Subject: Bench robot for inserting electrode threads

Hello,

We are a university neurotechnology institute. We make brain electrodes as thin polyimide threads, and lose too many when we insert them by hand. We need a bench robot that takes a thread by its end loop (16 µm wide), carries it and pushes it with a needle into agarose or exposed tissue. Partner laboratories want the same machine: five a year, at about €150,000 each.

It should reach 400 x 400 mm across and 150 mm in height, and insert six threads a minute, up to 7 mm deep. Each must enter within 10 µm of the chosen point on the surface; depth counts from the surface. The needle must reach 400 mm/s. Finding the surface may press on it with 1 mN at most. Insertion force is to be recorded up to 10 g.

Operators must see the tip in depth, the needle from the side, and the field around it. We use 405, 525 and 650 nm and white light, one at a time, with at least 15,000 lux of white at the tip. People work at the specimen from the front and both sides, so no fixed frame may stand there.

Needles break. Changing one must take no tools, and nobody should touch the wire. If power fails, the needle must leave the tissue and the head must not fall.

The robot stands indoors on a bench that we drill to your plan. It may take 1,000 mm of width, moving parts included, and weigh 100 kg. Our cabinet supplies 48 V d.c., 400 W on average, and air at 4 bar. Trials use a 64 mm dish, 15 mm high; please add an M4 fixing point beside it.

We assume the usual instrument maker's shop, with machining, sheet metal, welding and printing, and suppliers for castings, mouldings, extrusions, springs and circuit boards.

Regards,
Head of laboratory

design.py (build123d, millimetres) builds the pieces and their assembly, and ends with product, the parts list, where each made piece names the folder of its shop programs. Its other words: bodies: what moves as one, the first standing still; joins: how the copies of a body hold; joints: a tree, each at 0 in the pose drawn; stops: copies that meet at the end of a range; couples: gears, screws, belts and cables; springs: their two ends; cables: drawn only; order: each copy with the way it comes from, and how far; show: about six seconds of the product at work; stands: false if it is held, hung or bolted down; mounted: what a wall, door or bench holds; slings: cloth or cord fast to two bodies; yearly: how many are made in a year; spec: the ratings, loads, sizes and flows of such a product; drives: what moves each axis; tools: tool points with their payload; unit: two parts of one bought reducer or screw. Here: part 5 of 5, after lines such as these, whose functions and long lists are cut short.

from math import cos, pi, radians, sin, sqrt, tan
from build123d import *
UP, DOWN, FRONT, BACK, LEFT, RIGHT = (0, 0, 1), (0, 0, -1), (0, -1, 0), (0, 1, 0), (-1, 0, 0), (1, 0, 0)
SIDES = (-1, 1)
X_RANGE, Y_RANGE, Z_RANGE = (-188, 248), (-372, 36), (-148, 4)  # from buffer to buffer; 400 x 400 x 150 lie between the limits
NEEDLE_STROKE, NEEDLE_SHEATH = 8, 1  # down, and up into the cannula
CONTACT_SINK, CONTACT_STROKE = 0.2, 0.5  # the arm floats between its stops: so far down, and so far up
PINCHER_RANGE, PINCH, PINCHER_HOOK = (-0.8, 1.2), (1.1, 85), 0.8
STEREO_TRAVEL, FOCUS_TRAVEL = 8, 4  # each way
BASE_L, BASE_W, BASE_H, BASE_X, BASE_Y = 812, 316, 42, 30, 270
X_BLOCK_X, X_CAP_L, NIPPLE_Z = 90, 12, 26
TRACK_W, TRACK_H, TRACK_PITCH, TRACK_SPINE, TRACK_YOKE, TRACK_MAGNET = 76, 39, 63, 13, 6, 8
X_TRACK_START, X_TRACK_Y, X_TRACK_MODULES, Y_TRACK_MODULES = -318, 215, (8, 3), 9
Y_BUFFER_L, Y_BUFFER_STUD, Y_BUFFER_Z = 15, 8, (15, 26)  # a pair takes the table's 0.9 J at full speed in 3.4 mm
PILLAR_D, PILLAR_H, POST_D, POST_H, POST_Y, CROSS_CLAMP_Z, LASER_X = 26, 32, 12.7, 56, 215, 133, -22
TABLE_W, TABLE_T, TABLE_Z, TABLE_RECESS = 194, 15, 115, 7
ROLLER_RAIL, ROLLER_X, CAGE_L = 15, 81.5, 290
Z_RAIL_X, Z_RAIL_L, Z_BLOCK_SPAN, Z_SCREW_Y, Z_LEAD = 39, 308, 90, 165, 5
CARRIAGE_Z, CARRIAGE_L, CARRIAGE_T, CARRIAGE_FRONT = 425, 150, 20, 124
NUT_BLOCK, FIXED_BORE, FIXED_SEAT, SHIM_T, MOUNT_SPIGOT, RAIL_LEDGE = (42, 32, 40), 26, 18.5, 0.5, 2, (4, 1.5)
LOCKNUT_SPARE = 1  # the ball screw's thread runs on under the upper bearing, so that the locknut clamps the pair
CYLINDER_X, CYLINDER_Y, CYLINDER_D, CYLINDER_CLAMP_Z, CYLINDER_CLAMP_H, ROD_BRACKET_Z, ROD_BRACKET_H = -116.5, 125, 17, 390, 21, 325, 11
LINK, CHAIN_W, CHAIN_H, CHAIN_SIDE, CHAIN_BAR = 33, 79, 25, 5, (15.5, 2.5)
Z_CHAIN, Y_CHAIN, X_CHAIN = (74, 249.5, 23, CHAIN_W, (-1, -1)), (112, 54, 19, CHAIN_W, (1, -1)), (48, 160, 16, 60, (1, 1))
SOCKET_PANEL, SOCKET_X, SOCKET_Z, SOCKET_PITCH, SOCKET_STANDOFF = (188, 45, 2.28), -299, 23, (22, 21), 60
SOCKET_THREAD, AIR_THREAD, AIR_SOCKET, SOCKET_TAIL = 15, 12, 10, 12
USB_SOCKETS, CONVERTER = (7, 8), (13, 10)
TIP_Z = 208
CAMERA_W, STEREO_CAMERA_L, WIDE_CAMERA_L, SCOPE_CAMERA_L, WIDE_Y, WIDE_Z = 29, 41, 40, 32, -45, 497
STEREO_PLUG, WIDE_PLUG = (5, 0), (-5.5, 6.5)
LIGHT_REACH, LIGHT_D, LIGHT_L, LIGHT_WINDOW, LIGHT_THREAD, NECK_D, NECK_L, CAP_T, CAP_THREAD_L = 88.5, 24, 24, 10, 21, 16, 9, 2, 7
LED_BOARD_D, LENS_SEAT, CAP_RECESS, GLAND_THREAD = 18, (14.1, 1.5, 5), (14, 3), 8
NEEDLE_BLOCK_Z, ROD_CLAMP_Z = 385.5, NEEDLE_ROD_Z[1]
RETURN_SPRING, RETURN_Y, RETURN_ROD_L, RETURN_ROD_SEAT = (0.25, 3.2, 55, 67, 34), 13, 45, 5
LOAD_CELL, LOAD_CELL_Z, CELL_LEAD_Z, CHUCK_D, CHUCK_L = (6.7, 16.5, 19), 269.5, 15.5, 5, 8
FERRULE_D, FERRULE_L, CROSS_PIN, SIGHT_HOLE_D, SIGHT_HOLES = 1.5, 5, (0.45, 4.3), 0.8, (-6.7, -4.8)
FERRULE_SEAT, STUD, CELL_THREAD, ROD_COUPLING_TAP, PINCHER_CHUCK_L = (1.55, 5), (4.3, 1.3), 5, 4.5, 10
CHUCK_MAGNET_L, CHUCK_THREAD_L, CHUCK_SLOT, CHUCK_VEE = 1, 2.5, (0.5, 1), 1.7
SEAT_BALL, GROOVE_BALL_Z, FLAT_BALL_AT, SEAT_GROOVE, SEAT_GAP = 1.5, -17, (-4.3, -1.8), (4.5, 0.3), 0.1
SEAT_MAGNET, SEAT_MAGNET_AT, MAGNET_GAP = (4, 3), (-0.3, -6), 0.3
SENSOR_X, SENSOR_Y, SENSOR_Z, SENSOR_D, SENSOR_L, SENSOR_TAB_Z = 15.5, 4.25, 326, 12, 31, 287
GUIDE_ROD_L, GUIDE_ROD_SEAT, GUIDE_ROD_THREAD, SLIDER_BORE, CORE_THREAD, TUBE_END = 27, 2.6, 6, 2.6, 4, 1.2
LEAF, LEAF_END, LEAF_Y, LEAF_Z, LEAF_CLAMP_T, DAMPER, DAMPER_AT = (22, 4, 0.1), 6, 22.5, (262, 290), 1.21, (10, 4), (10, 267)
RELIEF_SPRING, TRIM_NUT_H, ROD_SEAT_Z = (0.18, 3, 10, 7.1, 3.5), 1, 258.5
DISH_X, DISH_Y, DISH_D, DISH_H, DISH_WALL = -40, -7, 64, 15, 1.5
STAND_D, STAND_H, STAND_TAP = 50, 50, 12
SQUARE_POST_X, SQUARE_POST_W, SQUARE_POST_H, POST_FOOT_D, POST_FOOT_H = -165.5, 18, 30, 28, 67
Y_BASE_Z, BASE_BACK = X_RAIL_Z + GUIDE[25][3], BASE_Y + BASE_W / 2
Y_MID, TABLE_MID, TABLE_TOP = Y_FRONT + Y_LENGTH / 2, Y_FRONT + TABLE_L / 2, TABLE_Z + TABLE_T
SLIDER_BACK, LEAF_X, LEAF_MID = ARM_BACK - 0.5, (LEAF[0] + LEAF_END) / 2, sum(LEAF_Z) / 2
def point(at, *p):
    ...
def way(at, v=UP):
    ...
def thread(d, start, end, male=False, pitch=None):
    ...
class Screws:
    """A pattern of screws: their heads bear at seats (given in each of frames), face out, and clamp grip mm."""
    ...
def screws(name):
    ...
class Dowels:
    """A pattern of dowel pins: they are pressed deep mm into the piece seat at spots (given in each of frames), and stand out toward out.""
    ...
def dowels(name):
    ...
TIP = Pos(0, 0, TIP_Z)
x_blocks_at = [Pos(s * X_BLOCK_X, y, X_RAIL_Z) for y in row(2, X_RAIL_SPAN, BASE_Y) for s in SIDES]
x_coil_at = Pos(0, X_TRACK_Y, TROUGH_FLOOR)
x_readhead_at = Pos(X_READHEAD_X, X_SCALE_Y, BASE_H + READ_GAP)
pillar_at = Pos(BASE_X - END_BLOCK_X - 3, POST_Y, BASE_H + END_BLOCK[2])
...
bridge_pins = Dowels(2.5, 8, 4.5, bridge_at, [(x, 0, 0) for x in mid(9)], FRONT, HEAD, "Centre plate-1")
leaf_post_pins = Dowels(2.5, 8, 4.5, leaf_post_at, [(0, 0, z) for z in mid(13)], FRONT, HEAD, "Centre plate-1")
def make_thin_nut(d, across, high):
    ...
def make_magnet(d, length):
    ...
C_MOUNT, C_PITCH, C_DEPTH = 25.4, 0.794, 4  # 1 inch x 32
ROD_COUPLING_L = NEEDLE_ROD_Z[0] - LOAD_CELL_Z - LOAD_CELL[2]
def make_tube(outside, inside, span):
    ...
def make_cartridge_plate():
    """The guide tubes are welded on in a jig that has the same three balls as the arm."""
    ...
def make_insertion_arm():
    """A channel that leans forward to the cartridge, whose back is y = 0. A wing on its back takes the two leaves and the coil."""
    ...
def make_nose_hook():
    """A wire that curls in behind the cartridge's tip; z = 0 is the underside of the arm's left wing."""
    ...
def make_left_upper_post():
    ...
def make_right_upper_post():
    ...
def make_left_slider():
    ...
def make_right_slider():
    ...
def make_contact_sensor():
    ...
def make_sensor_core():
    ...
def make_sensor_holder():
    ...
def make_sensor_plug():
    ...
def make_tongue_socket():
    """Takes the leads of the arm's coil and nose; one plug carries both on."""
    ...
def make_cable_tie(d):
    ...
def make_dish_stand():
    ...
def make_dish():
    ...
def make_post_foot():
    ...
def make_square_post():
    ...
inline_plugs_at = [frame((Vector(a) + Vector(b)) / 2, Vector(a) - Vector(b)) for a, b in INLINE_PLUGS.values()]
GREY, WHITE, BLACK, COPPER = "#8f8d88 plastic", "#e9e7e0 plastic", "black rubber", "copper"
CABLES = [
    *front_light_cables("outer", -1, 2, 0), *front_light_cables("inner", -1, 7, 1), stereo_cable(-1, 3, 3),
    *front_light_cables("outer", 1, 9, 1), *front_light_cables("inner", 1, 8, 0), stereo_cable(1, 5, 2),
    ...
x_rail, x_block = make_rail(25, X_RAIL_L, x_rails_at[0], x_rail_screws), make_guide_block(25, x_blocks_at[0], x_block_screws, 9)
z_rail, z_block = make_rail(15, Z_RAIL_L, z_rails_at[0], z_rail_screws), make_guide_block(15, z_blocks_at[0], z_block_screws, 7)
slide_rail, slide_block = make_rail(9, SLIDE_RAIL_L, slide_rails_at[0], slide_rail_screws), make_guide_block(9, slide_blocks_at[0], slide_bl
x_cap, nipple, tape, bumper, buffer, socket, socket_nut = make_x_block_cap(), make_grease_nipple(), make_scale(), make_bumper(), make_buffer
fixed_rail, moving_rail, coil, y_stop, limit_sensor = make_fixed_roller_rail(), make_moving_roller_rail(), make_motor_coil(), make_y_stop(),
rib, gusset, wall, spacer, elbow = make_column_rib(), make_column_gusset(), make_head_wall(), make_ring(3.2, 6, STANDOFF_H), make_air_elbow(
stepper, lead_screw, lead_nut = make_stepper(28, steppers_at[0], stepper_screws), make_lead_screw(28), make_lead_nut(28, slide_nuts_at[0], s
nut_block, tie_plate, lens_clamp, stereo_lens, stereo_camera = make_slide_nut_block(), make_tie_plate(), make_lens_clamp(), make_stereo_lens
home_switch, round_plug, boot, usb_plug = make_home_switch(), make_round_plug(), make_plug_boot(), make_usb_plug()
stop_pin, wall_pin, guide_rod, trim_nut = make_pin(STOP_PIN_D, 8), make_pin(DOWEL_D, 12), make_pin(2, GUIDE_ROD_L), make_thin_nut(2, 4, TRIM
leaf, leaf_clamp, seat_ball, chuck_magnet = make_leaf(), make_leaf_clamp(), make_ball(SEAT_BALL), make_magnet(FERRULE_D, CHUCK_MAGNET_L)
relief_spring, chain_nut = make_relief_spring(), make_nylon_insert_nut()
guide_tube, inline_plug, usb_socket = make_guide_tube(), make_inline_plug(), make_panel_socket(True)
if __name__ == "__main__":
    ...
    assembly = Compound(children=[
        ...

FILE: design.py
        upper_posts_at[0] * make_left_upper_post(),  # Left upper post-1
        upper_posts_at[1] * make_right_upper_post(),  # Right upper post-1
        *[p * guide_rod for p in guide_rods_at],  # Guide rod
        *[p * relief_spring for p in relief_springs_at],  # Relief spring
        sliders_at[0] * make_left_slider(),  # Left slider-1
        sliders_at[1] * make_right_slider(),  # Right slider-1
        arm_at * make_insertion_arm(),  # Insertion arm-1
        *[p * seat_ball for p in seat_balls_at],  # Seat ball
        hook_at * make_nose_hook(),  # Nose hook-1
        magnet_at * make_magnet(*SEAT_MAGNET),  # Cartridge magnet-1
        cartridge_at * make_cartridge_plate(),  # Cartridge plate-1
        TIP * guide_tube,  # Guide tube-1
        pincher_at * guide_tube,  # Pincher guide tube-1
        TIP * make_tube(0.15, 0.06, (0.2, 4)),  # Cannula-1
        sensor_holder_at * make_sensor_holder(),  # Contact sensor holder-1
        sensor_at * make_contact_sensor(),  # Contact sensor-1
        sensor_at * make_sensor_core(),  # Contact sensor core-1
        core_nut_at * make_thin_nut(2, 4, TRIM_NUT_H),  # Core lock nut-1
        sensor_plug_at * make_sensor_plug(),  # Inserter plug-1
        tongue_socket_at * make_tongue_socket(),  # Tongue socket-1
        pillar_at * Pos(0, 0, 11) * Rot(0, 0, 150) * make_cable_tie(PILLAR_D),  # Pillar cable tie-1
        *[p * inline_plug for p in inline_plugs_at],  # Inline plug
        stand_at * make_dish_stand(),  # Dish stand-1
        stand_at * Pos(0, 0, STAND_H) * make_dish(),  # Agarose dish-1
        post_foot_at * make_post_foot(),  # Post foot-1
        post_foot_at * Pos(0, 0, POST_FOOT_H) * make_square_post(),  # Square post-1
        *dowels("Dowel 2.5x6"),  # Dowel 2.5x6
        *dowels("Dowel 2.5x8"),  # Dowel 2.5x8
        *dowels("Dowel 3x12"),  # Dowel 3x12
        *dowels("Dowel 4x16"),  # Dowel 4x16
        *dowels("Dowel 5x16"),  # Dowel 5x16
        *screws("Button screw M3x6"),  # Button screw M3x6
        *screws("Button screw M3x16"),  # Button screw M3x16
        *screws("Button screw M4x8"),  # Button screw M4x8
        *screws("Button screw M4x10"),  # Button screw M4x10
        *screws("Cap screw M1.6x4"),  # Cap screw M1.6x4
        *screws("Cap screw M1.6x10"),  # Cap screw M1.6x10
        *screws("Cap screw M2x6"),  # Cap screw M2x6
        *screws("Cap screw M2x8"),  # Cap screw M2x8
        *screws("Cap screw M2x10"),  # Cap screw M2x10
        *screws("Cap screw M2x10, thread lock"),  # Cap screw M2x10, thread lock
        *screws("Cap screw M2x12"),  # Cap screw M2x12
        *screws("Cap screw M2x12, thread lock"),  # Cap screw M2x12, thread lock
        *screws("Cap screw M2x16"),  # Cap screw M2x16
        *screws("Cap screw M2x20"),  # Cap screw M2x20
        *screws("Cap screw M2.5x6"),  # Cap screw M2.5x6
        *screws("Cap screw M2.5x10"),  # Cap screw M2.5x10
        *screws("Cap screw M3x5, thread lock"),  # Cap screw M3x5, thread lock
        *screws("Cap screw M3x8"),  # Cap screw M3x8
        *screws("Cap screw M3x10"),  # Cap screw M3x10
        *screws("Cap screw M3x12"),  # Cap screw M3x12
        *screws("Cap screw M3x16"),  # Cap screw M3x16
        *screws("Cap screw M3x20"),  # Cap screw M3x20
        *screws("Cap screw M4x8"),  # Cap screw M4x8
        *screws("Cap screw M4x10, thread lock"),  # Cap screw M4x10, thread lock
        *screws("Cap screw M4x12"),  # Cap screw M4x12
        *screws("Cap screw M4x12, thread lock"),  # Cap screw M4x12, thread lock
        *screws("Cap screw M4x16"),  # Cap screw M4x16
        *screws("Cap screw M4x20"),  # Cap screw M4x20
        *screws("Cap screw M4x25"),  # Cap screw M4x25
        *screws("Cap screw M4x40"),  # Cap screw M4x40
        *screws("Cap screw M5x12"),  # Cap screw M5x12
        *screws("Cap screw M5x16"),  # Cap screw M5x16
        *screws("Cap screw M5x20"),  # Cap screw M5x20
        *screws("Cap screw M6x16, thread lock"),  # Cap screw M6x16, thread lock
        *screws("Cap screw M6x20"),  # Cap screw M6x20
        *screws("Cap screw M6x40"),  # Cap screw M6x40
        *screws("Low head screw M2x6"),  # Low head screw M2x6
        *screws("Pan screw M6x8"),  # Pan screw M6x8
        *screws("Set screw M1.6x2"),  # Set screw M1.6x2
        *screws("Set screw M3x12"),  # Set screw M3x12
        *screws("Set screw M4x4"),  # Set screw M4x4
        *screws("Set screw M4x16, thread lock"),  # Set screw M4x16, thread lock
        *screws("Tapping screw 2.2x9.5"),  # Tapping screw 2.2x9.5
    ])


# ======================================================================== Product
BARE, DARK = "aluminium", "#1d1d1b anodised"
AL, SHEET_AL = "aluminium 6061-T6", "aluminium 5052-H32"
Z_ROTOR, STEREO_ROTORS, FOCUS_ROTOR = "z screw", ["left camera screw", "right camera screw"], "focus screw"
PIECES, BODIES = {}, {BASE: []}


def piece(name, spec, bodies):
    """Lists a piece, with the body of each of its copies."""
    PIECES[name] = spec
    for k, body in enumerate(bodies if isinstance(bodies, list) else [bodies]):
        BODIES.setdefault(body, []).append(f"{name}-{k + 1}")


def made(name, bodies, finish=BARE, material=AL, **more):
    piece(name, {"folder": name.lower().replace(" ", "_"), "material": material, "finish": finish, **more}, bodies)


def bought(name, bodies, what, finish="stainless steel", grams=None, **more):
    piece(name, {"bought": what, "finish": finish, **({"grams": grams} if grams else {}), **more}, bodies)


def copies(name, *which):
    return [c for names in BODIES.values() for c in names if c.rpartition("-")[0] == name and (not which or int(c.rpartition("-")[2]) in which)]


def along_z(d, start, end, male=False, pitch=None):
    return thread(d, (0, 0, start), (0, 0, end), male, pitch)


def plug_thread(centre, top):
    return [thread(8, (*centre, top), (*centre, top - 6), pitch=1)]


for name, bodies in {"X base": BASE, "End block": BASE, "Post block": BASE, "Cross clamp": BASE, "Y base": CARRIAGE, "Cable duct": CARRIAGE, "Chain tray": CARRIAGE, "Readhead spacer": CARRIAGE,
                     "X coil bracket": CARRIAGE, "Y stop block": [CARRIAGE] * 2, "Transit lock block": CARRIAGE, "Y table": TABLE, "Column foot": TABLE, "Column upright": TABLE, "Column rib": [TABLE] * 2, "Column gusset": [TABLE] * 2, "Cable panel": TABLE,
                     "Z motor mount": TABLE, "Lower bearing block": TABLE, "Upper bearing block": TABLE, "Mast foot": HEAD, "Chain mast": HEAD, "Slide nut block": STEREO,
                     "Lens clamp": sorted(STEREO * 2)}.items():
    made(name, bodies, DARK)
for name, bodies in {"Y coil bracket": TABLE, "Z body": TABLE, "Cylinder clamp": TABLE, "Z carriage": HEAD, "Z nut block": HEAD, "Rod bracket": HEAD,
                     "Head back plate": HEAD, "Head wall": [HEAD] * 2, "Head front plate": HEAD, "Centre plate": HEAD, "Side plate": HEAD, "Triangular bracket": HEAD, "Left shelf": HEAD, "Right shelf": HEAD,
                     "Left slide plate": STEREO[0], "Right slide plate": STEREO[1], "Tie plate": STEREO, "Wide camera bracket": HEAD, "Needle camera mount": HEAD, "Focus base": HEAD,
                     "Focus motor plate": HEAD, "Focus carriage": FOCUS, "Needle camera clamp": FOCUS, "Needle motor bracket": HEAD, "Rod clamp": NEEDLE, "Pincher motor holder": PINCHER_SLIDE,
                     "Lower bridge": HEAD, "Leaf post": HEAD, "Left upper post": HEAD, "Right upper post": HEAD, "Insertion arm": ARM, "Contact sensor holder": HEAD, "Square post": BASE}.items():
    made(name, bodies)
for name, body in {"Socket panel": BASE, "Chain hanger": CARRIAGE, "Chain bracket": TABLE}.items():
    made(name, body, DARK, SHEET_AL)
for name in ("Left front", "Right front", "Left rear", "Right rear"):
    made(name + " light bracket", HEAD, "white plastic", "PA12")
made("Z cover", TABLE, BARE, SHEET_AL)
made("Z end cap", TABLE, "#2b2b2b plastic", "PA12")
made("Junction cover", TABLE, "black plastic", "PA12")
made("Socket cover", BASE, "black plastic", "PA12")
made("Left slider", ARM, "white plastic", "acetal (POM)")
made("Right slider", ARM, "white plastic", "acetal (POM)")
made("Dish stand", BASE, "white plastic", "acetal (POM)")
made("Cartridge plate", ARM, "stainless steel", "stainless steel 430")
made("Relief spring", [HEAD] * 2, "stainless steel", "stainless steel 304")
made("Return spring", HEAD, "stainless steel", "stainless steel 304")
made("Leaf clamp", [HEAD, ARM] * 2, "stainless steel", "stainless steel 304")
made("Nose hook", ARM, "stainless steel", "stainless steel 304")
made("Light driver board", TABLE, "green plastic", "FR4")
made("LED board", [HEAD] * 6, "white plastic", "FR4")
BODY_THREAD = [along_z(LIGHT_THREAD, LIGHT_L, LIGHT_L - CAP_THREAD_L - 2, pitch=1)]
made("Light body", [HEAD] * 4, threads=BODY_THREAD)
made("Grooved light body", [HEAD] * 2, threads=BODY_THREAD)
made("Light cap", [HEAD] * 6, threads=[along_z(LIGHT_THREAD, -2, -CAP_THREAD_L, True, 1), along_z(8, CAP_T + NECK_L, 3 - CAP_THREAD_L)])
made("Rod coupling", NEEDLE, threads=[along_z(3, -STUD[1], -STUD[0], True), along_z(2, ROD_COUPLING_L, ROD_COUPLING_L - ROD_COUPLING_TAP)])
made("Needle chuck", NEEDLE, threads=[along_z(3, -CHUCK_THREAD_L, STUD[0], True)])
made("Pincher chuck", PINCHER)

for name, bodies, what, grams in (("X rail", [BASE] * 2, "profile rail size 25 x 736", 2000), ("Z rail", [TABLE] * 2, "profile rail size 15 x 308", 370), ("Camera slide rail", [HEAD] * 2, "miniature rail MGN9 x 100", 38),
                                  ("Focus rail", HEAD, "miniature rail MGN7 x 44", 10), ("Needle rail", HEAD, "miniature rail MGN5 x 36", 5)):
    bought(name, bodies, what, grams=grams)
X_BLOCK = "profile rail block size 25, preloaded, with wipers and grease nipple"
bought("X block", [CARRIAGE] * 4, X_BLOCK, grams=370, threads=x_block_screws.threads(x_blocks_at[0], depth=9) + [t for k in (0, 1) for t in x_cap_screws.threads(x_blocks_at[0], k, 6)])
bought("X block cap", [CARRIAGE] * 8, X_BLOCK, "black plastic", 12, threads=[thread(6, (X_CAP_L + 2, 0, NIPPLE_Z), (X_CAP_L - 4, 0, NIPPLE_Z), pitch=0.75)])
bought("Grease nipple", [CARRIAGE] * 4, X_BLOCK, "chrome", 2, threads=[along_z(6, 0, -5, True, 0.75)])
bought("Z block", [HEAD] * 4, "profile rail block size 15, preloaded", grams=150, threads=z_block_screws.threads(z_blocks_at[0], depth=7))
bought("Camera slide block", sorted(STEREO * 2), "miniature rail block MGN9C", grams=16, threads=slide_block_screws.threads(slide_blocks_at[0], depth=3.2))
bought("Focus block", FOCUS, "miniature rail block MGN7C", grams=10, threads=focus_block_screws.threads(focus_block_at, depth=3))
bought("Needle block", NEEDLE, "miniature rail block MGN5C", grams=4, threads=rod_clamp_screws.threads(needle_block_at, depth=2.2))
ROLLER_GUIDE = "crossed roller guide size 6, black chrome, rails 600 and 700 long, stroke 410, with anti-creep cage"
bought("Y fixed roller rail", [CARRIAGE] * 2, ROLLER_GUIDE, "blackened steel", 960, threads=[t for s in rail_end_screws for t in s.threads(fixed_rails_at[0], depth=10)])
bought("Y moving roller rail", [TABLE] * 2, ROLLER_GUIDE, "blackened steel", 1100, threads=moving_rail_screws.threads(moving_rails_at[0], depth=ROLLER_RAIL))
for name, body, modules in (("X magnet track", BASE, X_TRACK_MODULES[0]), ("X magnet track extension", BASE, X_TRACK_MODULES[1]), ("Y magnet track", CARRIAGE, Y_TRACK_MODULES)):
    bought(name, body, f"U-channel magnet track of an ironless linear motor, {modules * TRACK_PITCH} long", "nickel", 900 * modules)
bought("Linear motor coil", [CARRIAGE, TABLE], "ironless linear motor coil 48 V, 110 N at 3 A, 400 N peak, with Hall sensors", "black plastic", 420, threads=coil_screws.threads(x_coil_at, depth=10))
bought("Encoder scale", [BASE, TABLE], "self-adhesive encoder tape scale, 20 um pitch, with limit marks", "gold", 8)
bought("X encoder readhead", CARRIAGE, "optical linear encoder readhead 0.1 um, 5 V, with limit outputs", "black plastic", 12, threads=x_readhead_screws.threads(x_readhead_at, depth=6))
bought("Y encoder readhead", CARRIAGE, "optical linear encoder readhead 0.1 um, 5 V, side reading, with set-up lamp", "black plastic", 22)
bought("Y limit sensor", [CARRIAGE] * 2, "inductive proximity sensor 24 V, 4 mm on any metal, with amber lamp", "black plastic", 10)
bought("Home switch", [HEAD] * 3, "optical home switch 5 V, reflective, side looking, 0.5 to 2 mm", "black plastic", 2)
bought("X bumper", [CARRIAGE] * 2, "polyurethane block buffer 40 x 25 x 37, with steel bushes for its screws", "#b5a36a plastic", 42, material="TPU")
bought("Buffer", [TABLE] * 4, "self-adhesive polyurethane buffer 10 x 6", BLACK, 0.6, material="TPU")
bought("Y buffer", [CARRIAGE] * 4, "polyurethane buffer 10 x 15 with steel stud M4", BLACK, 2.5, material="TPU", threads=[along_z(4, 0, -Y_BUFFER_STUD, True)])
bought("Lead saddle", [CARRIAGE] * 4, "nylon cable saddle 12 x 6", "black plastic", 0.6, material="PA6")
bought("Trunk saddle", CARRIAGE, "nylon cable saddle 40 x 13", "black plastic", 1.2, material="PA6")
bought("Earth lug", [BASE, TABLE, HEAD], "crimp ring terminal M4, toothed", "nickel", 1)
bought("Panel grommet", TABLE, "open rubber grommet 16 x 20, for a 6 mm panel", BLACK, 1.8, material="rubber EPDM")
for name, body, chain in (("X", BASE, X_CHAIN), ("Y", TABLE, Y_CHAIN), ("Z", TABLE, Z_CHAIN)):
    bought(name + " cable chain", body, f"cable chain {chain[3]} x {CHAIN_H}, radius {chain[0]}, {chain[2]} links, end brackets with strain relief", "#242422 plastic", 16 * chain[2], material="PA6")
PIECES["X cable chain"]["bought"] += ", the moving one with traps for M4 nuts"
PANEL_THREAD = [along_z(SOCKET_THREAD, 0, -10, True, 1)]
bought("Base socket", [BASE] * (len(sockets_at) - 1 - len(USB_SOCKETS)), "keyed push-pull panel socket size 2B, M15 x 1, with the insert for its cable: power 48 V 12 A, up to 26 signal poles or Ethernet", "nickel", 14,
       threads=PANEL_THREAD)
bought("USB socket", [BASE] * len(USB_SOCKETS), "keyed panel socket M15 x 1 with converter: the host end of an active optical USB 3 cable for chains, 4 m", "nickel", 16, threads=PANEL_THREAD)
bought("Inlet cable grip", BASE, "split cord grip with rubber inserts, for fifteen cables of 3 to 6 mm", "black plastic", 25)
bought("Inlet gland", BASE, "cable gland M8, nickel-plated brass", "nickel", 8, threads=[along_z(GLAND_THREAD, 0, -6, True)])
bought("Gland nut", BASE, "gland lock nut M8, 11 across flats", "nickel", 1.4, threads=[along_z(GLAND_THREAD, 0, 3)])
bought("Air bulkhead", BASE, "push-in bulkhead union M12 x 1 for 4 mm hose", "nickel", 12, threads=[along_z(AIR_THREAD, 0, -10, True, 1)])
bought("Socket nut", [BASE] * (len(sockets_at) - 1), "panel nut M15 x 1, 17 across flats", "nickel", 1.8, threads=[along_z(SOCKET_THREAD, 0, 3, pitch=1)])
bought("Bulkhead nut", BASE, "panel nut M12 x 1, 17 across flats", "nickel", 3, threads=[along_z(AIR_THREAD, 0, 3, pitch=1)])
bought("Panel standoff", [BASE] * 3, f"hexagon standoff M4 x {SOCKET_STANDOFF}, male and female, steel", "nickel", 20, threads=[along_z(4, 0, -8, True), along_z(4, SOCKET_STANDOFF, SOCKET_STANDOFF - 10)])
bought("Chain nut", [CARRIAGE] * 2 + [TABLE] * 2, "ISO10511 M4")
bought("Pillar", BASE, "optical pillar post 26 x 32, M6", "stainless steel", 130, threads=[along_z(6, 0, -9, True), along_z(6, PILLAR_H, PILLAR_H - 12)])
bought("Post", BASE, "optical post 12.7 x 56, M6", "stainless steel", 56, threads=[along_z(6, 0, -9, True)])
bought("Post foot", BASE, "optical pedestal post 28 x 67, M6", "stainless steel", 330, threads=[along_z(6, POST_FOOT_H, POST_FOOT_H + 6, True)])
bought("Brass thumb screw", BASE, "knurled thumb screw M6, brass", "brass", 16, threads=[along_z(6, 0, 7, True)])
bought("Black thumb screw", BASE, "knurled thumb screw M6, black", "black plastic", 6, threads=[along_z(6, 0, 7, True)])
bought("Pointer laser", BASE, "laser pointer module 5 V 1 mW, 12 mm", "black paint", 18)
FIXED_BEARING, BALL_SCREW = "angular contact ball bearing 7000 P5, 10 x 26 x 8, one of a matched pair DF, light preload", "ground ball screw 12 x 5, C3, preloaded nut, machined ends"
bought("Fixed bearing inner ring", [Z_ROTOR] * 2, FIXED_BEARING, grams=6)
bought("Fixed bearing outer ring", [TABLE] * 2, FIXED_BEARING, grams=14)
bought("Floating bearing inner ring", Z_ROTOR, "BEARING 608")
bought("Floating bearing outer ring", TABLE, "BEARING 608")
bought("Z ball screw", Z_ROTOR, BALL_SCREW, grams=300, threads=[along_z(10, -MOUNT_SPIGOT - SHIM_T - LOCKNUT_SPARE, 6, True, 0.75)])
bought("Z ball nut", HEAD, BALL_SCREW, grams=120)
bought("Bearing shim", TABLE, "laminated shim 21.5 x 25.9 x 0.5, peeled to fit", grams=0.6)
bought("Z locknut", Z_ROTOR, "bearing locknut KM0, M10 x 0.75, thread lock", "blackened steel", 4, threads=[along_z(10, 0, 4, pitch=0.75)])
bought("Z coupling", Z_ROTOR, "bellows coupling 19 x 26, bores 8, clamp hubs, 1.5 N m", "stainless steel", 16)
SERVO = "servo motor 48 V 100 W, 0.32 N m, 3000 rpm, with absolute encoder and spring-applied brake 0.32 N m 24 V"
bought("Z servo motor", TABLE, SERVO, "black paint", 560)
bought("Z servo rotor", Z_ROTOR, SERVO, grams=120)
CYLINDER = "air cylinder ISO 6432, bore 16, stroke 160, low friction"
bought("Air cylinder", TABLE, CYLINDER, "stainless steel", 110, threads=[along_z(5, 210, 205), thread(5, (0, 9.5, -10), (0, 4.5, -10))])
bought("Air cylinder rod", HEAD, CYLINDER, "chrome", 55, threads=[along_z(6, ROD_BRACKET_Z - CYLINDER_CLAMP_Z, ROD_BRACKET_Z + 17 - CYLINDER_CLAMP_Z, True)])
bought("Rod lock nut", [HEAD] * 2, "ISO4035 M6")
bought("Rod washer", [HEAD] * 2, "ISO7089 M6")
bought("Air elbow", [TABLE] * 2, "push-in elbow M5 for 4 mm hose", "#e8744a plastic", 4, threads=[along_z(5, 0, -4, True)])
bought("Board spacer", [TABLE] * 4, "spacer 6 x 3.2 x 6", "white plastic", 0.2)
bought("Plug strip", TABLE, "strip of 22 keyed cable sockets, 48 V 12 A", "black plastic", 90)
bought("Cable grip", TABLE, "split cord grip with rubber inserts, for nine cables of 4.5 to 6 mm", "black plastic", 40)
SLIDE_DRIVE, FOCUS_DRIVE = "stepper motor 28 x 53, 24 V 0.7 A, 0.12 N m, with lead screw Tr4 x 1 and anti-backlash nut", "stepper motor 20 x 40, 24 V 0.6 A, 0.03 N m, with coupled lead screw Tr3.5 x 1 and nut"
bought("Slide stepper", [HEAD] * 2, SLIDE_DRIVE, "black paint", 150, threads=stepper_screws.threads(steppers_at[0], depth=4.5))
bought("Slide lead screw", STEREO_ROTORS, SLIDE_DRIVE, grams=45)
bought("Slide nut", STEREO, SLIDE_DRIVE, "black plastic", 3)
bought("Focus stepper", HEAD, FOCUS_DRIVE, "#55554f paint", 60, threads=focus_motor_screws.threads(focus_motor_at, depth=4.5))
bought("Focus lead screw", FOCUS_ROTOR, FOCUS_DRIVE, grams=20)
bought("Focus nut", FOCUS, FOCUS_DRIVE, "black plastic", 2)
LENS_THREAD, CAMERA_THREAD = [along_z(C_MOUNT, 0, C_DEPTH, True, C_PITCH)], [along_z(C_MOUNT, 0, C_DEPTH + 1, pitch=C_PITCH)]
bought("Stereo lens", STEREO, "long-distance video lens, C-mount", "black paint", 110, threads=LENS_THREAD)
bought("Wide lens", HEAD, "fixed-focus lens 8.5 mm for 2/3 inch sensors, C-mount", "black paint", 70, threads=LENS_THREAD)
bought("Needle camera lens", FOCUS, "telecentric lens, 70 mm working distance, C-mount", "black paint", 55, threads=LENS_THREAD)
bought("Stereo camera", STEREO, "machine vision camera 29 x 29, 12 V 3 W, C-mount", "#2b2b2b paint", 70, threads=CAMERA_THREAD + plug_thread(STEREO_PLUG, STEREO_CAMERA_L))
bought("Wide camera", HEAD, "USB 3 colour camera 29 x 29, 5 V 2 W, C-mount", "#3fa9dc paint", 65,
       threads=CAMERA_THREAD + plug_thread(WIDE_PLUG, WIDE_CAMERA_L) + usb_screws[0].threads(wide_at, depth=5) + wide_screws.threads(wide_at, depth=4))
bought("Needle camera", FOCUS, "USB 3 camera 29 x 29, 5 V 2 W, C-mount", "#3fa9dc paint", 55, threads=CAMERA_THREAD + usb_screws[1].threads(scope_camera_at, depth=5))
bought("Camera plug", [*STEREO, HEAD], "round locking camera plug M8 with boot", "nickel", 10, threads=[along_z(8, 0, -5, True, 1)])
bought("Camera plug boot", [*STEREO, HEAD], "round locking camera plug M8 with boot", "black plastic", 4)
bought("USB plug", [HEAD, FOCUS], "micro-B plug with locking screws and converter: the camera end of an active optical USB 3 cable for chains", "black plastic", 8)
bought("Light lens", [HEAD] * 6, "plano-convex glass lens 14 mm, focal length 15", "clear", 1.5, material="glass")
bought("Light gland", [HEAD] * 6, "cable gland M8, nickel-plated brass", "nickel", 8, threads=[along_z(8, 0, -6, True)])
NEEDLE_DRIVE = "linear servo motor 8 x 12.5 x 30, 1.0 N, 2.7 N peak, with Hall position encoder"
bought("Needle motor", HEAD, NEEDLE_DRIVE, "black plastic", 9, threads=needle_motor_screws.threads(needle_motor_at, depth=3))
bought("Needle motor rod", NEEDLE, NEEDLE_DRIVE, "stainless steel", 8, threads=[along_z(2, 0, -3.5, True), *rod_screw.threads(needle_rod_at, depth=6)])

bought("Load cell", NEEDLE, "miniature S-beam load cell 10 g, overload stop to 1 N, M3", "#8d8d90 paint", 9, threads=[along_z(3, 0, CELL_THREAD), along_z(3, LOAD_CELL[2], LOAD_CELL[2] - CELL_THREAD)])
NEEDLE_WIRE = "etched tungsten-rhenium needle 24 um, in drive tube, captive in its guide tube 0.3 x 25"
PINCHER_WIRE = "bent tungsten wire 50 um, in drive tube, captive in its guide tube 0.3 x 25"
bought("Needle", NEEDLE, NEEDLE_WIRE, "stainless steel", 0.08, flexible=True)
bought("Pincher", PINCHER, PINCHER_WIRE, "stainless steel", 0.08, flexible=True)
bought("Pincher guide tube", ARM, PINCHER_WIRE, "stainless steel", 0.01, material="stainless steel 304")
bought("Guide tube", ARM, NEEDLE_WIRE, "stainless steel", 0.01, material="stainless steel 304")
bought("Cannula", ARM, "hypodermic tube 0.15, bore 0.06", "stainless steel", material="stainless steel 304")
PIEZO_SLIDE, GEARMOTOR = "piezo motor, linear, 12 x 26, 2 mm, 1.5 N, with encoder", "brushless motor 6 mm, 6 V, with planetary gearhead 64:1 and encoder"
bought("Pincher slide base", HEAD, PIEZO_SLIDE, "stainless steel", 7, threads=piezo_screws.threads(piezo_at, depth=4))
bought("Pincher slide table", PINCHER_SLIDE, PIEZO_SLIDE, "stainless steel", 5, threads=pincher_holder_screws.threads(piezo_at, depth=3.2))
bought("Pincher gearmotor", PINCHER_SLIDE, GEARMOTOR, "stainless steel", 4)
bought("Pincher gearmotor shaft", PINCHER, GEARMOTOR, grams=0.4)
CONTACT_SENSOR = "LVDT displacement sensor 12 mm, 1 mm range, free core"
bought("Contact sensor", HEAD, CONTACT_SENSOR, "chrome", 16)
bought("Contact sensor core", ARM, CONTACT_SENSOR, "stainless steel", 2, threads=[along_z(2, SENSOR_TAB_Z - CORE_THREAD - SENSOR_Z, SENSOR_TAB_Z + 2 - SENSOR_Z, True)])
bought("Core lock nut", ARM, "ISO4035 M2")
bought("Arm coil", ARM, "self-bonded air coil 10 x 10 x 1.5, 450 turns, 38 ohm, 0.1 A", "copper", 0.6)
bought("Head accelerometer", HEAD, "MEMS accelerometer module, 5 V, range 20 m/s2, noise 0.25 mm/s2 per root hertz", "black plastic", 6)
bought("Lead clip", HEAD, "screw-down nylon cable clamp for a 1.5 mm lead", "black plastic", 0.2, material="PA6")
bought("Nose washer", ARM, "wide washer 2.2 x 6 x 0.5, stainless", grams=0.1)
bought("Inserter plug", HEAD, "keyed socket block, 24 ways", "black plastic", 4, threads=sensor_plug_screws.threads(sensor_plug_at, depth=4))
bought("Tongue socket", HEAD, "keyed socket block with plug, 6 ways", "#c8863c plastic", 1.5)
for name, bodies, size in (("Stop pin", [HEAD] * 4, "2.5x8"), ("Slide stop pin", [HEAD] * 4, "3x12"), ("Wall dowel", [HEAD] * 2, "3x12")):
    bought(name, bodies, "ISO2338 " + size)
bought("Guide rod", [HEAD] * 2, f"ground shaft 2 x {GUIDE_ROD_L}, stainless, one end M2, with thread lock", grams=0.6, threads=[along_z(2, 0, GUIDE_ROD_THREAD, True)])
bought("Trim nut", [HEAD] * 2, "ISO4035 M2")
bought("Spring rod", HEAD, f"ground shaft 2 x {RETURN_ROD_L}, stainless", grams=1.1)
bought("Leaf spring", [HEAD] * 2, "two-hole shim 34 x 4 x 0.1, beryllium copper C172, aged", grams=0.1, material="beryllium copper", flexible=True)
bought("Chuck nut", NEEDLE, "ISO4035 M3")
bought("Seat ball", [ARM] * 3, f"BALL {SEAT_BALL}")
for name, bodies, (d, length) in (("Cartridge magnet", ARM, SEAT_MAGNET), ("Chuck magnet", [NEEDLE, PINCHER], (FERRULE_D, CHUCK_MAGNET_L)), ("Damping magnet", HEAD, DAMPER)):
    bought(name, bodies, f"MAGNET {d}x{length}", "nickel")
bought("Pillar cable tie", BASE, "cable tie 3 mm, long", "black plastic", 0.5)
bought("Inline plug", [HEAD] * len(inline_plugs_at), "keyed inline plug pair, 6 poles, 2 mm pitch", "black plastic", 2)
bought("Agarose dish", BASE, "culture dish 64 x 15, for the agarose that stands in for tissue", "white plastic", 9, prop=True)
for pattern in Screws.patterns:
    PIECES[pattern.name] = {"bought": f"{pattern.kind} {pattern.size}", "finish": "blackened steel" if pattern.size == "M6x20" else "stainless steel"}
    for body, names in zip(pattern.bodies, pattern.names):
        BODIES[body] += names
PIECES[needle_rail_screws.name].update(bought="precision pan head screw M2 x 6, head 3 x 0.6, JCIS 10-70", grams=0.15, threads=[along_z(2, 0, -needle_rail_screws.length, True)])
for pattern in Dowels.patterns:
    PIECES[pattern.name] = {"bought": f"ISO2338 {pattern.d}x{pattern.length}", "finish": "stainless steel"}
    for body, names in zip(pattern.bodies, pattern.names):
        BODIES[body] += names


def put(names, side=UP, travel=40, **more):
    names = [c for n in ([names] if isinstance(names, str) else names) for c in ([n] if n[-1].isdigit() or n[0] == "@" else copies(n))]
    return [{"put": names, "from": list(side), "travel": travel, **more}]


def group(name, steps, side=UP, travel=60, **more):
    return [{"group": name, "steps": steps}, *put("@" + name, side, travel, **more)]


def drive_in(*patterns):
    return [step for s in patterns for step in s.steps()]


def light(k):
    """One light module, built on the bench and pushed up into its collar; a front light gets its gland afterwards."""
    axis, body = way(all_lights_at[k]), (copies("Grooved light body") + copies("Light body"))[k]
    cap = group(f"light cap {k + 1}", put(f"Light cap-{k + 1}") + put(f"LED board-{k + 1}", way(all_lights_at[k], DOWN), 5), axis, 15)
    module, gland, rear = put(body) + put(f"Light lens-{k + 1}", axis, 30) + cap, put(f"Light gland-{k + 1}", axis, 10), k > 3
    return group(f"light {k + 1}", module + gland * rear, way(all_lights_at[k], DOWN), 28 if rear else 12) + gland * (not rear)


def x_block_unit(k, side):
    """A block comes with its caps and nipple on, and runs onto its rail from the end."""
    unit = put([f"X block-{k + 1}", f"Grease nipple-{k + 1}", *copies("X block cap", 2 * k + 1, 2 * k + 2)]) + x_cap_screws.steps(2 * k, 2 * k + 1)
    return group(f"x block {k + 1}", unit, (side, 0, 0), 360)


def stereo_slide(k, side):
    """The slide is built on the bench, its blocks on their transfer rail, and run onto its rail from above. The lead screw is wound into the nut by the motor's rear shaft."""
    n, axis, pair = k + 1, way(stereo_at[k]), (2 * k + 1, 2 * k + 2)
    clamps = put(f"Tie plate-{n}") + tie_pins.steps(k) + put(copies("Lens clamp", *pair), FRONT) + lens_clamp_screws.steps(2 * k, 2 * k + 1)
    motor = put(f"{side} shelf") + put([f"Slide stepper-{n}", f"Slide lead screw-{n}"], UP, 50) + stepper_screws.steps(k)
    plate = (put(f"{side} slide plate") + put([*copies("Camera slide block", *pair), f"Slide nut block-{n}"], BACK, 10) + slide_block_screws.steps(2 * k, 2 * k + 1) + slide_nut_block_screws.steps(k)
             + put(f"Slide nut-{n}", UP, 12) + slide_nut_screws.steps(k) + group(f"{side} clamps", clamps, FRONT, 10) + tie_screws.steps(k))
    return (group(f"{side} slide", plate, UP, 0, path=[[0, 0, 90], [0, -60, 0]]) + put(f"Slide stop pin-{pair[1]}", FRONT, 30) + group(f"{side} motor", motor, UP, 50) + shelf_screws.steps(k)
            + put(f"Stereo lens-{n}", FRONT, 0, path=[[c * 95 for c in axis], [0, -60, 0]]) + lens_pinch.steps(2 * k, 2 * k + 1) + put(f"Stereo camera-{n}", axis, 8)
            + put([f"Camera plug-{n}", f"Camera plug boot-{n}"], axis, 10))


X_STAGE = (
    put("X base") + put("X rail") + drive_in(x_rail_screws)
    + [step for k, s in enumerate(SIDES * 2) for step in x_block_unit(k, s)]
    + group("x motor", put("X magnet track") + put("Linear motor coil-1", BACK, 70) + put("X coil bracket", BACK) + coil_screws.steps(0)) + put("X magnet track extension") + drive_in(*x_track_screws)
    + put("Encoder scale-1") + put(["End block", "Post block"]) + drive_in(end_block_screws, post_block_screws)
    + put("Pillar") + put("Pillar cable tie", UP, 25) + put("Post") + put("Cross clamp", UP, 60) + put("Brass thumb screw", FRONT, 10) + put("Black thumb screw", RIGHT, 10) + put("Pointer laser", FRONT) + drive_in(laser_screw)
    + put(["Panel standoff", "Earth lug-1"], BACK, 12) + earth_screws.steps(0)
    + group("socket cover", put("Socket cover") + put("Inlet gland", LEFT, 10) + put("Gland nut", RIGHT, 8), BACK, 70) + drive_in(socket_cover_screws) + put("Inlet cable grip", BACK) + drive_in(inlet_grip_screws)
    + group("socket panel", put("Socket panel") + put(["Base socket", "USB socket", "Air bulkhead"], BACK, 30) + put(["Socket nut", "Bulkhead nut"], FRONT, 25), BACK, 30) + drive_in(socket_panel_screws)
    + group("x chain", put("X cable chain") + put(copies("Chain nut", 1, 2), FRONT, 6), BACK, 70) + drive_in(x_chain_screws[1])
    + put("X encoder readhead") + put("Readhead spacer") + drive_in(x_readhead_screws)
    + group("y base", put("Y base") + put(["Chain hanger", "Trunk saddle", *copies("Lead saddle", 1, 2, 3)], DOWN) + put("Lead saddle-4", LEFT) + put("Y stop block")
            + drive_in(x_block_pins, hanger_screws, lead_saddle_screws, trunk_saddle_screws, y_stop_screws) + put(copies("Y buffer", 1, 2), BACK, 10) + put(copies("Y buffer", 3, 4), FRONT, 10), UP, 80)
    + drive_in(x_block_screws, x_bracket_screws, x_spacer_screws, x_chain_screws[0]) + put("X bumper", UP, 70) + drive_in(bumper_screws))
Y_STAGE = (
    group("y motor", put("Y magnet track") + put("Linear motor coil-2", LEFT, 70) + put("Y coil bracket", LEFT) + coil_screws.steps(1)) + drive_in(y_track_screws)
    + put(["Y fixed roller rail", "Y moving roller rail"]) + drive_in(fixed_rail_screws) + put("Y table") + drive_in(moving_rail_screws, preload_screws, y_bracket_screws, *rail_end_screws, foot_pins)
    + put("Encoder scale-2", LEFT) + put(["Y encoder readhead", "Y limit sensor", "Transit lock block"]) + drive_in(y_readhead_screws, y_limit_screws, transit_lock_screws)
    + put("Cable duct", LEFT) + put("Chain tray", RIGHT) + drive_in(duct_screws, tray_screws)
    + group("column", put("Column upright") + drive_in(upright_pins, z_body_pins) + put("Column foot", DOWN) + put(["Column rib", "Column gusset"]) + drive_in(upright_screws, rib_foot_screws, gusset_screws, rib_front_screws)) + drive_in(foot_screws)
    + put("Chain bracket", RIGHT) + drive_in(chain_bracket_screws) + put("Y cable chain", RIGHT, 100) + drive_in(*y_chain_screws) + put(copies("Chain nut", 3, 4), DOWN, 10))
Z_SCREW_SET = (
    put(["Z ball screw", "Z ball nut"]) + put("Z nut block", DOWN, 270) + drive_in(ball_nut_screws) + put("Upper bearing block", UP, 60)
    + [step for n in (1, 2) for step in put([f"Fixed bearing inner ring-{n}", f"Fixed bearing outer ring-{n}"])] + put(["Bearing shim", "Z locknut"], UP, 25) + put("Z coupling", UP, 15)
    + put(["Floating bearing inner ring", "Floating bearing outer ring"], DOWN, 12) + put(copies("Buffer", 3, 4), DOWN, 8))
Z_STAGE = (
    group("z stage", put("Z body") + put("Z rail", FRONT, 60) + drive_in(z_rail_screws) + put(copies("Z block", 1, 3), UP, 200) + put(copies("Z block", 2, 4), UP, 110)
          + group("z screw set", Z_SCREW_SET, FRONT, 70) + put("Lower bearing block", DOWN) + drive_in(z_end_screws) + put(copies("Buffer", 1, 2), UP, 8)
          + put("Z end cap", DOWN, 20) + drive_in(cap_screws) + put("Z motor mount") + drive_in(motor_mount_screws) + put(["Z servo motor", "Z servo rotor"]) + drive_in(servo_screws), FRONT, 90)
    + drive_in(z_body_screws) + put("Z carriage", FRONT, 50) + drive_in(z_block_screws, nut_block_screws, back_plate_pins) + put("Z cover", FRONT) + drive_in(cover_screws)
    + put("Cable panel", BACK, 20) + drive_in(panel_screws) + put("Panel grommet", BACK, 12) + put("Board spacer", BACK, 10) + put("Light driver board", BACK, 10) + drive_in(board_screws)
    + put(["Junction cover", "Plug strip", "Cable grip", "Earth lug-2"], BACK) + drive_in(board_box_screws, plug_strip_screws, cable_grip_screws) + earth_screws.steps(1)
    + group("cylinder", put(["Air cylinder", "Air cylinder rod"]) + put("Cylinder clamp", UP, 215) + drive_in(cylinder_pinch) + put("Air elbow-1") + put("Air elbow-2", BACK, 8) + put("Rod lock nut-2", DOWN, 18), LEFT)
    + drive_in(cylinder_clamp_screws))
CONTACT_SLIDE = (
    put("Insertion arm") + put(["Seat ball", "Cartridge magnet"], FRONT, 6) + put("Arm coil", BACK, 5) + put("Nose hook", DOWN, 5) + put("Nose washer", RIGHT, 3) + drive_in(nose_screw)
    + put("Leaf spring-2", UP, 5) + put("Leaf spring-1", DOWN, 3) + put("Leaf post", LEFT, 10)
    + put(copies("Leaf clamp", 1, 2), DOWN, 3) + put(copies("Leaf clamp", 3, 4), UP, 3) + drive_in(leaf_screws) + put("Left slider", LEFT, 10) + put("Right slider", RIGHT, 10) + drive_in(*slider_screws)
    + put("Guide rod", UP, 25) + put("Relief spring", DOWN, 10) + put("Trim nut", DOWN, 6) + put("Lower bridge", DOWN, 9) + put(["Left upper post", "Right upper post"], UP, 15))
NEEDLE_TRAIN = (
    put(["Needle motor", "Needle motor rod"]) + put("Needle motor bracket", BACK, 10) + drive_in(needle_motor_screws) + put("Spring rod", UP, 8) + put("Return spring", UP, 42) + put("Rod clamp", UP, 12)
    + drive_in(rod_screw) + put("Rod coupling", DOWN, 6) + put("Load cell", DOWN, 6)
    + group("needle chuck", put("Needle chuck") + put("Chuck magnet-1", DOWN, 7) + put("Chuck nut", UP, 8), DOWN, 6))
INSERTER = (
    put("Centre plate") + put("Needle rail", FRONT, 10) + drive_in(needle_rail_screws) + put("Needle block", UP, 30) + put([*copies("Stop pin", 1, 2), "Damping magnet"], FRONT, 10)
    + drive_in(bridge_pins, leaf_post_pins) + group("contact slide", CONTACT_SLIDE, FRONT) + drive_in(leaf_post_screw, bridge_screws, post_screws)
    + group("needle drive", NEEDLE_TRAIN, FRONT) + drive_in(needle_bracket_screws, rod_clamp_screws)
    + put(["Pincher slide base", "Pincher slide table"], FRONT) + drive_in(piezo_screws) + put("Pincher motor holder", FRONT) + drive_in(pincher_holder_screws)
    + put(["Pincher gearmotor", "Pincher gearmotor shaft"], way(pincher_at), 26) + put("Pincher chuck", way(pincher_at, DOWN), 8) + drive_in(pincher_set_screw)
    + put("Chuck magnet-2", way(pincher_at, DOWN), 7)
    + put("Contact sensor holder", FRONT) + drive_in(sensor_holder_screws)
    + group("contact sensor", put(["Contact sensor", "Contact sensor core"]) + put("Core lock nut", DOWN, 8), UP, 70) + drive_in(sensor_set_screw)
    + put("Inserter plug", FRONT, 0, path=[[0, -1, 0], [0, 0, 25], [0, -30, 0]]) + drive_in(sensor_plug_screws) + put("Tongue socket", BACK, 10) + drive_in(tongue_socket_screw))
FOCUS_OUT, FOCUS_UP = way(scope_at, LEFT), way(scope_at)
FOCUS_SLIDE = (
    group("focus base", put("Focus base") + put("Focus rail", FOCUS_OUT, 10) + drive_in(focus_rail_screws) + put("Focus block", FOCUS_UP, 40) + put(copies("Stop pin", 3, 4), FOCUS_OUT, 10)
          + put("Home switch-3", FOCUS_OUT, 10) + drive_in(focus_switch_screws) + put("Focus carriage", FOCUS_OUT, 30) + drive_in(focus_block_screws) + put("Focus nut", FOCUS_UP, 12) + drive_in(focus_nut_screws)
          + put("Needle camera clamp", way(scope_at, FRONT), 20) + drive_in(scope_clamp_screws)
          + group("focus motor", put("Focus motor plate") + put(["Focus stepper", "Focus lead screw"], FOCUS_UP, 60) + drive_in(focus_motor_screws), FOCUS_UP, 60)
          + drive_in(focus_plate_screws), FOCUS_OUT, 20) + drive_in(focus_base_screws))
NEEDLE_CAMERA = group("needle camera", put("Needle camera lens") + put("Needle camera", FOCUS_UP, 8) + put("USB plug-2", FOCUS_UP, 8) + drive_in(usb_screws[1]), FOCUS_UP, 100) + drive_in(scope_pinch)
HEAD_STEPS = (
    group("head box", put("Needle camera mount") + drive_in(scope_mount_pins, focus_base_pins) + put("Head wall-2", LEFT) + drive_in(scope_mount_screws) + put("Head back plate", BACK)
          + put("Head wall-1", FRONT) + drive_in(wall_back_pins, wall_back_screws), FRONT)
    + drive_in(back_plate_screws)
    + put("Rod washer-2", DOWN, 16) + group("side plate", put("Side plate") + put("Rod bracket", LEFT) + drive_in(rod_bracket_screws), DOWN, 110) + drive_in(side_plate_screws)
    + put("Rod washer-1", DOWN, 8) + put("Rod lock nut-1", DOWN, 8)
    + group("mast", put("Mast foot") + put("Chain mast") + drive_in(mast_screws)) + drive_in(mast_foot_screws) + put("Z cable chain", UP, 160) + drive_in(*z_chain_screws)
    + put(["Left rear light bracket", "Right rear light bracket"], DOWN) + drive_in(rear_bracket_screws) + light(4) + light(5) + drive_in(*collar_pinch["rear"])
    + group("front plate", put("Head front plate") + put(["Head accelerometer", "Lead clip"], BACK, 10) + drive_in(accelerometer_screws, lead_clip_screw), FRONT)
    + put("Wall dowel", FRONT, 20) + drive_in(wall_front_screws, centre_pins) + put("Earth lug-3") + earth_screws.steps(2) + FOCUS_SLIDE
    + put("Camera slide rail", FRONT) + drive_in(slide_rail_screws) + put(copies("Slide stop pin", 1, 3), FRONT, 14) + put(copies("Home switch", 1, 2), FRONT, 10) + drive_in(home_screws)
    + group("inserter", INSERTER, FRONT, 80) + drive_in(centre_screws) + put(["Left front light bracket", "Right front light bracket"], DOWN) + drive_in(front_bracket_screws)
    + NEEDLE_CAMERA + stereo_slide(0, "Left") + stereo_slide(1, "Right")
    + group("wide camera", put("Wide camera") + put("Wide camera bracket", BACK) + drive_in(wide_screws) + put("Wide lens", DOWN, 10) + put("USB plug-1") + drive_in(usb_screws[0]) + put(["Camera plug-3", "Camera plug boot-3"]), FRONT)
    + drive_in(wide_bracket_screws)
    + [step for k in range(4) for step in light(k)] + drive_in(*collar_pinch["inner"], *collar_pinch["outer"])
    + put("Triangular bracket", DOWN) + drive_in(triangle_screws)
    # The cartridge goes in without a tool: both ferrules up into their chucks, then the plate back onto its balls; the pincher's slide goes down and fetches its ferrule.
    # It comes out the same way, and takes both wires with it.
    + group("cartridge", put("Cartridge plate") + put(["Pincher", "Pincher guide tube"], FRONT, 3) + put(["Needle", "Guide tube"], FRONT, 3) + put("Cannula", DOWN, 5),
            FRONT, 0, path=[[0, -0.3, 0], [0, 0, -9], [0, -30, 0]])
    + put("Inline plug", FRONT, 60))
BENCH = put(["Dish stand", "Post foot"]) + put(["Agarose dish", "Square post"], UP, 20)


def slide(name, on, moves, at, axis, span, **more):
    return {"name": name, "type": "slide", "on": on, "moves": moves, "at": list(at), "axis": list(axis), "range": list(span), **more}


def hinge(name, on, at, **more):
    return {"name": name, "type": "hinge", "on": on, "moves": name, "at": list(at.position), "axis": list(way(at)), **more}

def drive(joint, fixed, moving, rated, peak, speed, **more):
    return {"joint": joint, "by": [fixed, moving], "rated": rated, "peak": peak, "speed": speed, **more}


def stops(joint, span, low, high):
    return [{"joint": joint, "at": at, "between": pair} for at, pair in zip(span, (low, high))]


STEREO_RANGE, FOCUS_RANGE = (-STEREO_TRAVEL, STEREO_TRAVEL), (-FOCUS_TRAVEL, FOCUS_TRAVEL)
NEEDLE_RANGE, CONTACT_RANGE = (-NEEDLE_STROKE, NEEDLE_SHEATH), (-CONTACT_SINK, CONTACT_STROKE)
product = {
    "name": "Neural thread insertion robot",
    "yearly": 5,
    "pieces": PIECES,
    "bodies": BODIES,
    "joins": [
        ["Encoder scale-1", "X base-1", "glue"], ["Encoder scale-2", "Y table-1", "glue"],
        *[[f"Buffer-{k + 1}", seat, "glue"] for k, seat in enumerate(["Lower bearing block-1"] * 2 + ["Upper bearing block-1"] * 2)],
        ["Z coupling-1", "Z ball screw-1", "clamp"], ["Z coupling-1", "Z servo rotor-1", "clamp"], ["Floating bearing inner ring-1", "Z ball screw-1", "press"],
        ["Cylinder clamp-1", "Air cylinder-1", "clamp"], ["Needle camera clamp-1", "Needle camera lens-1", "clamp"],
        *[[f"Lens clamp-{k + 1}", f"Stereo lens-{k // 2 + 1}", "clamp"] for k in range(4)],
        *[[f"Stop pin-{k + 1}", plate + "-1", "press"] for k, plate in enumerate(["Centre plate"] * 2 + ["Focus base"] * 2)],
        *[[pin, "Head front plate-1", "press"] for pin in copies("Slide stop pin")],
        *[[f"Wall dowel-{n}", f"Head wall-{n}", "press"] for n in (1, 2)], ["Spring rod-1", "Needle motor bracket-1", "glue"],
        *[[pin, seat, "press"] for pattern in Dowels.patterns for seat, pins in zip(pattern.seats, pattern.names) for pin in pins],
        *[[f"Light cap-{k + 1}", f"{('Left', 'Right')[k % 2]} {'rear' if k > 3 else 'front'} light bracket-1", "clamp"] for k in range(6)],
        *[[f"LED board-{k + 1}", f"Light cap-{k + 1}", "glue"] for k in range(6)],
        *[[f"Light lens-{k + 1}", body, "glue"] for k, body in enumerate(copies("Grooved light body") + copies("Light body"))],
        ["Pincher gearmotor-1", "Pincher motor holder-1", "glue"], ["Cartridge magnet-1", "Insertion arm-1", "glue"], *[[ball, "Insertion arm-1", "glue"] for ball in copies("Seat ball")],
        ["Nose hook-1", "Insertion arm-1", "glue"], ["Arm coil-1", "Insertion arm-1", "glue"], ["Damping magnet-1", "Centre plate-1", "glue"], ["Chuck magnet-1", "Needle chuck-1", "glue"], ["Chuck magnet-2", "Pincher chuck-1", "glue"],
        ["Needle-1", "Chuck magnet-1", "magnet"], ["Pincher-1", "Chuck magnet-2", "magnet"],
        ["Cartridge plate-1", "Cartridge magnet-1", "magnet"], *[[tube, "Cartridge plate-1", "weld"] for tube in ("Guide tube-1", "Pincher guide tube-1")], ["Cannula-1", "Guide tube-1", "glue"],
        ["Panel grommet-1", "Cable panel-1", "snap"], ["Pillar cable tie-1", "Pillar-1", "tie"], ["Agarose dish-1", "Dish stand-1", "rests"],
    ],
    "joints": [
        slide("x", BASE, CARRIAGE, (0, BASE_Y, Y_BASE_Z), RIGHT, X_RANGE),
        slide("y", CARRIAGE, TABLE, (0, Y_MID, TABLE_Z), BACK, Y_RANGE),
        slide("z", TABLE, HEAD, (0, Z_SCREW_Y, CARRIAGE_Z), UP, Z_RANGE),
        hinge(Z_ROTOR, TABLE, upper_block_at),
        *[slide(body, HEAD, body, slide_nuts_at[k].position, UP, STEREO_RANGE) for k, body in enumerate(STEREO)],
        *[hinge(rotor, HEAD, steppers_at[k]) for k, rotor in enumerate(STEREO_ROTORS)],
        slide("focus", HEAD, FOCUS, focus_block_at.position, FOCUS_UP, FOCUS_RANGE),
        hinge(FOCUS_ROTOR, HEAD, focus_motor_at),
        slide("needle", HEAD, NEEDLE, needle_motor_at.position, UP, NEEDLE_RANGE),
        slide(PINCHER_SLIDE, HEAD, PINCHER_SLIDE, pincher_motor_at.position, way(pincher_at), PINCHER_RANGE),
        hinge(PINCHER, PINCHER_SLIDE, pincher_motor_at, range=[-90, 90]),
        slide("contact", HEAD, ARM, (0, LEAF_Y, LEAF_MID), UP, CONTACT_RANGE, holds_by="load"),  # its springs carry it and its coil holds it at null; it gives way to a harder touch
    ],
    "stops": [
        *stops("x", X_RANGE, ["X bumper-1", "Post block-1"], ["X bumper-2", "End block-1"]),
        *stops("y", Y_RANGE, ["Y coil bracket-1", "Y buffer-1"], ["Y coil bracket-1", "Y buffer-3"]),
        *stops("z", Z_RANGE, ["Z carriage-1", "Buffer-1"], ["Z carriage-1", "Buffer-3"]),
        *[s for k, body in enumerate(STEREO) for s in stops(body, STEREO_RANGE, *([f"Camera slide block-{n}", f"Slide stop pin-{n}"] for n in (2 * k + 1, 2 * k + 2)))],
        *stops("needle", NEEDLE_RANGE, ["Needle block-1", "Stop pin-1"], ["Needle block-1", "Stop pin-2"]),
        *stops("focus", FOCUS_RANGE, ["Focus block-1", "Stop pin-3"], ["Focus block-1", "Stop pin-4"]),
        *stops(PINCHER_SLIDE, PINCHER_RANGE, *[["Pincher slide table-1", "Pincher slide base-1"]] * 2),  # inside the bought slide
        *stops("contact", CONTACT_RANGE, ["Left slider-1", "Lower bridge-1"], ["Left slider-1", "Left upper post-1"]),
    ],
    "couples": [
        {"follows": Z_ROTOR, "drive": "z", "ratio": -360 / Z_LEAD, "between": ["Z ball screw-1", "Z ball nut-1"], "unit": True},
        *[{"follows": rotor, "drive": STEREO[k], "ratio": -360, "between": [f"Slide lead screw-{k + 1}", f"Slide nut-{k + 1}"], "unit": True} for k, rotor in enumerate(STEREO_ROTORS)],
        {"follows": FOCUS_ROTOR, "drive": "focus", "ratio": -360, "between": ["Focus lead screw-1", "Focus nut-1"], "unit": True},
    ],
    "springs": [
        *[{"copy": f"Relief spring-{k + 1}", "from": [HEAD, list(p.position)], "to": [ARM, list(sliders_at[k].position)]} for k, p in enumerate(relief_springs_at)],
        *[{"copy": f"Leaf spring-{k + 1}", "from": [HEAD, list(point(p, -LEAF_X, 0, 0))], "to": [ARM, list(point(p, LEAF_X, 0, 0))]} for k, p in enumerate(leaves_at)],
        {"copy": "Return spring-1", "from": [HEAD, list(return_spring_at.position)], "to": [NEEDLE, [0, RETURN_Y, ROD_CLAMP_Z]]},  # without current it draws the needle into the cannula
    ],
    "drives": [
        drive("x", "X magnet track-1", "Linear motor coil-1", 110, 400, 250),
        drive("y", "Y magnet track-1", "Linear motor coil-2", 110, 400, 250),
        drive("z", "Z servo motor-1", "Z servo rotor-1", 300, 900, 100, brake=True),
        *[drive(body, f"Slide stepper-{k + 1}", f"Slide lead screw-{k + 1}", 40, 50, 5) for k, body in enumerate(STEREO)],
        drive("focus", "Focus stepper-1", "Focus lead screw-1", 15, 20, 5),
        drive("needle", "Needle motor-1", "Needle motor rod-1", 1.0, 2.7, 400),
        drive(PINCHER_SLIDE, "Pincher slide base-1", "Pincher slide table-1", 1, 1.5, 10),
        drive(PINCHER, "Pincher gearmotor-1", "Pincher gearmotor shaft-1", 0.004, 0.01, 720),
    ],
    "tools": [{"on": "Needle-1", "at": [0, 0, TIP_Z], "payload_kg": 0.01}],  # the load cell's range; a thread weighs far less
    "slings": [["X cable chain-1", BASE, CARRIAGE], ["Y cable chain-1", CARRIAGE, TABLE], ["Z cable chain-1", TABLE, HEAD]],
    # Supply, from the cabinet through the base's sixteen sockets; each rail comes from an isolating supply and is fused there.
    #   48 V 20 A: servo drives for the X coil and the Y coil (3 A, 11 A peak, with Hall lines; sockets 12 and 10) and the Z servo (2.5 A; socket 1, 6 poles, plug strip).
    #   24 V 3 A: Z brake (socket 1); drivers for three steppers (0.7 A), needle motor, pincher motor, piezo slide and the arm's coil (0.1 A) (socket 2, 22 poles, plug strip); Y limit sensors (socket 15).
    #   12 V 1 A: the two stereo cameras, in their Ethernet cables (sockets 6 and 7).
    #   5 V 2 A: light driver board (socket 3, 6 poles), and from it a five-core cable to each light, one colour at a time at 0.1 A; X and Y readheads (sockets 13 and 14); pointer laser (socket 16);
    #     wide and needle camera (sockets 8 and 9) by active optical USB 3 cables: the data runs in fibres, and two 0.34 mm2 cores lose 0.16 V at 0.4 A. The leads to the cabinet are 2 m at most.
    #   Feedback: needle motor's Hall sensors, pincher's and piezo slide's encoders, three home switches (socket 4, 21 poles, plug strip);
    #     Z encoder, load cell, contact sensor, accelerometer and the wide camera's trigger (socket 5, 20 poles, plug strip).
    #   Earth: the cabinet's lead goes under the base's lug; a green and yellow lead runs on through the chains to the lugs on the panel and the head. Each motor cable has its earth core.
    #   Stop button, two channels: the needle motor is cut at once, and its spring sheathes the needle; the drives brake X and Y at peak force, within 4 mm;
    #     then all drives are cut and the Z brake drops. Whenever the 48 V is off, a relay shorts both coils, which damps X and Y. X and Y are locked out while the needle is down.
    #   Air, 4 bar from a relieving regulator: one hose (socket 11) to the rod side of the cylinder, which lifts 69 N of the head's 70; the top elbow is its vent.
    "cables": CABLES,
    "order": X_STAGE + Y_STAGE + Z_STAGE + HEAD_STEPS + BENCH,
    "show": [
        {"move": {"x": 110, "y": -220, "z": -60}, "seconds": 1.1},  # out to where a thread is picked up
        {"move": {"left camera": 2, "right camera": 2, "focus": 2, PINCHER_SLIDE: PINCH[0]}, "light": True, "seconds": 0.5},
        {"move": {PINCHER: PINCH[1]}, "seconds": 0.2},  # the hook presses the thread against the cannula
        {"move": {"x": DISH_X, "y": DISH_Y, "z": Z_RANGE[0] + 1.4, "left camera": -2, "right camera": -2, "needle": 0.3}, "seconds": 1.4},  # the needle's point is drawn 0.1 into the cannula
        {"move": {"z": Z_RANGE[0] + 1}, "seconds": 0.4, "steady": True},  # the tip touches down at 1 mm a second, with the thread still pinched
        {"move": {PINCHER: 0}, "seconds": 0.2},
        {"move": {"needle": -NEEDLE_STROKE}, "seconds": 0.5},
        {"move": {"needle": NEEDLE_SHEATH}, "seconds": 0.2},
        {"move": {"z": -100}, "seconds": 0.5},
        {"move": {"x": 0, "y": 0, "z": 0, "left camera": 0, "right camera": 0, "focus": 0, "needle": 0, PINCHER_SLIDE: 0}, "seconds": 1.1},
    ],
    "mounted": ["X base-1", "Dish stand-1", "Post foot-1"],  # on the bench by six M8, one M6 and a clamping fork
    "stands": False,
    "spec": {"grams": 80000, "volts": 48, "watts": 400},
}
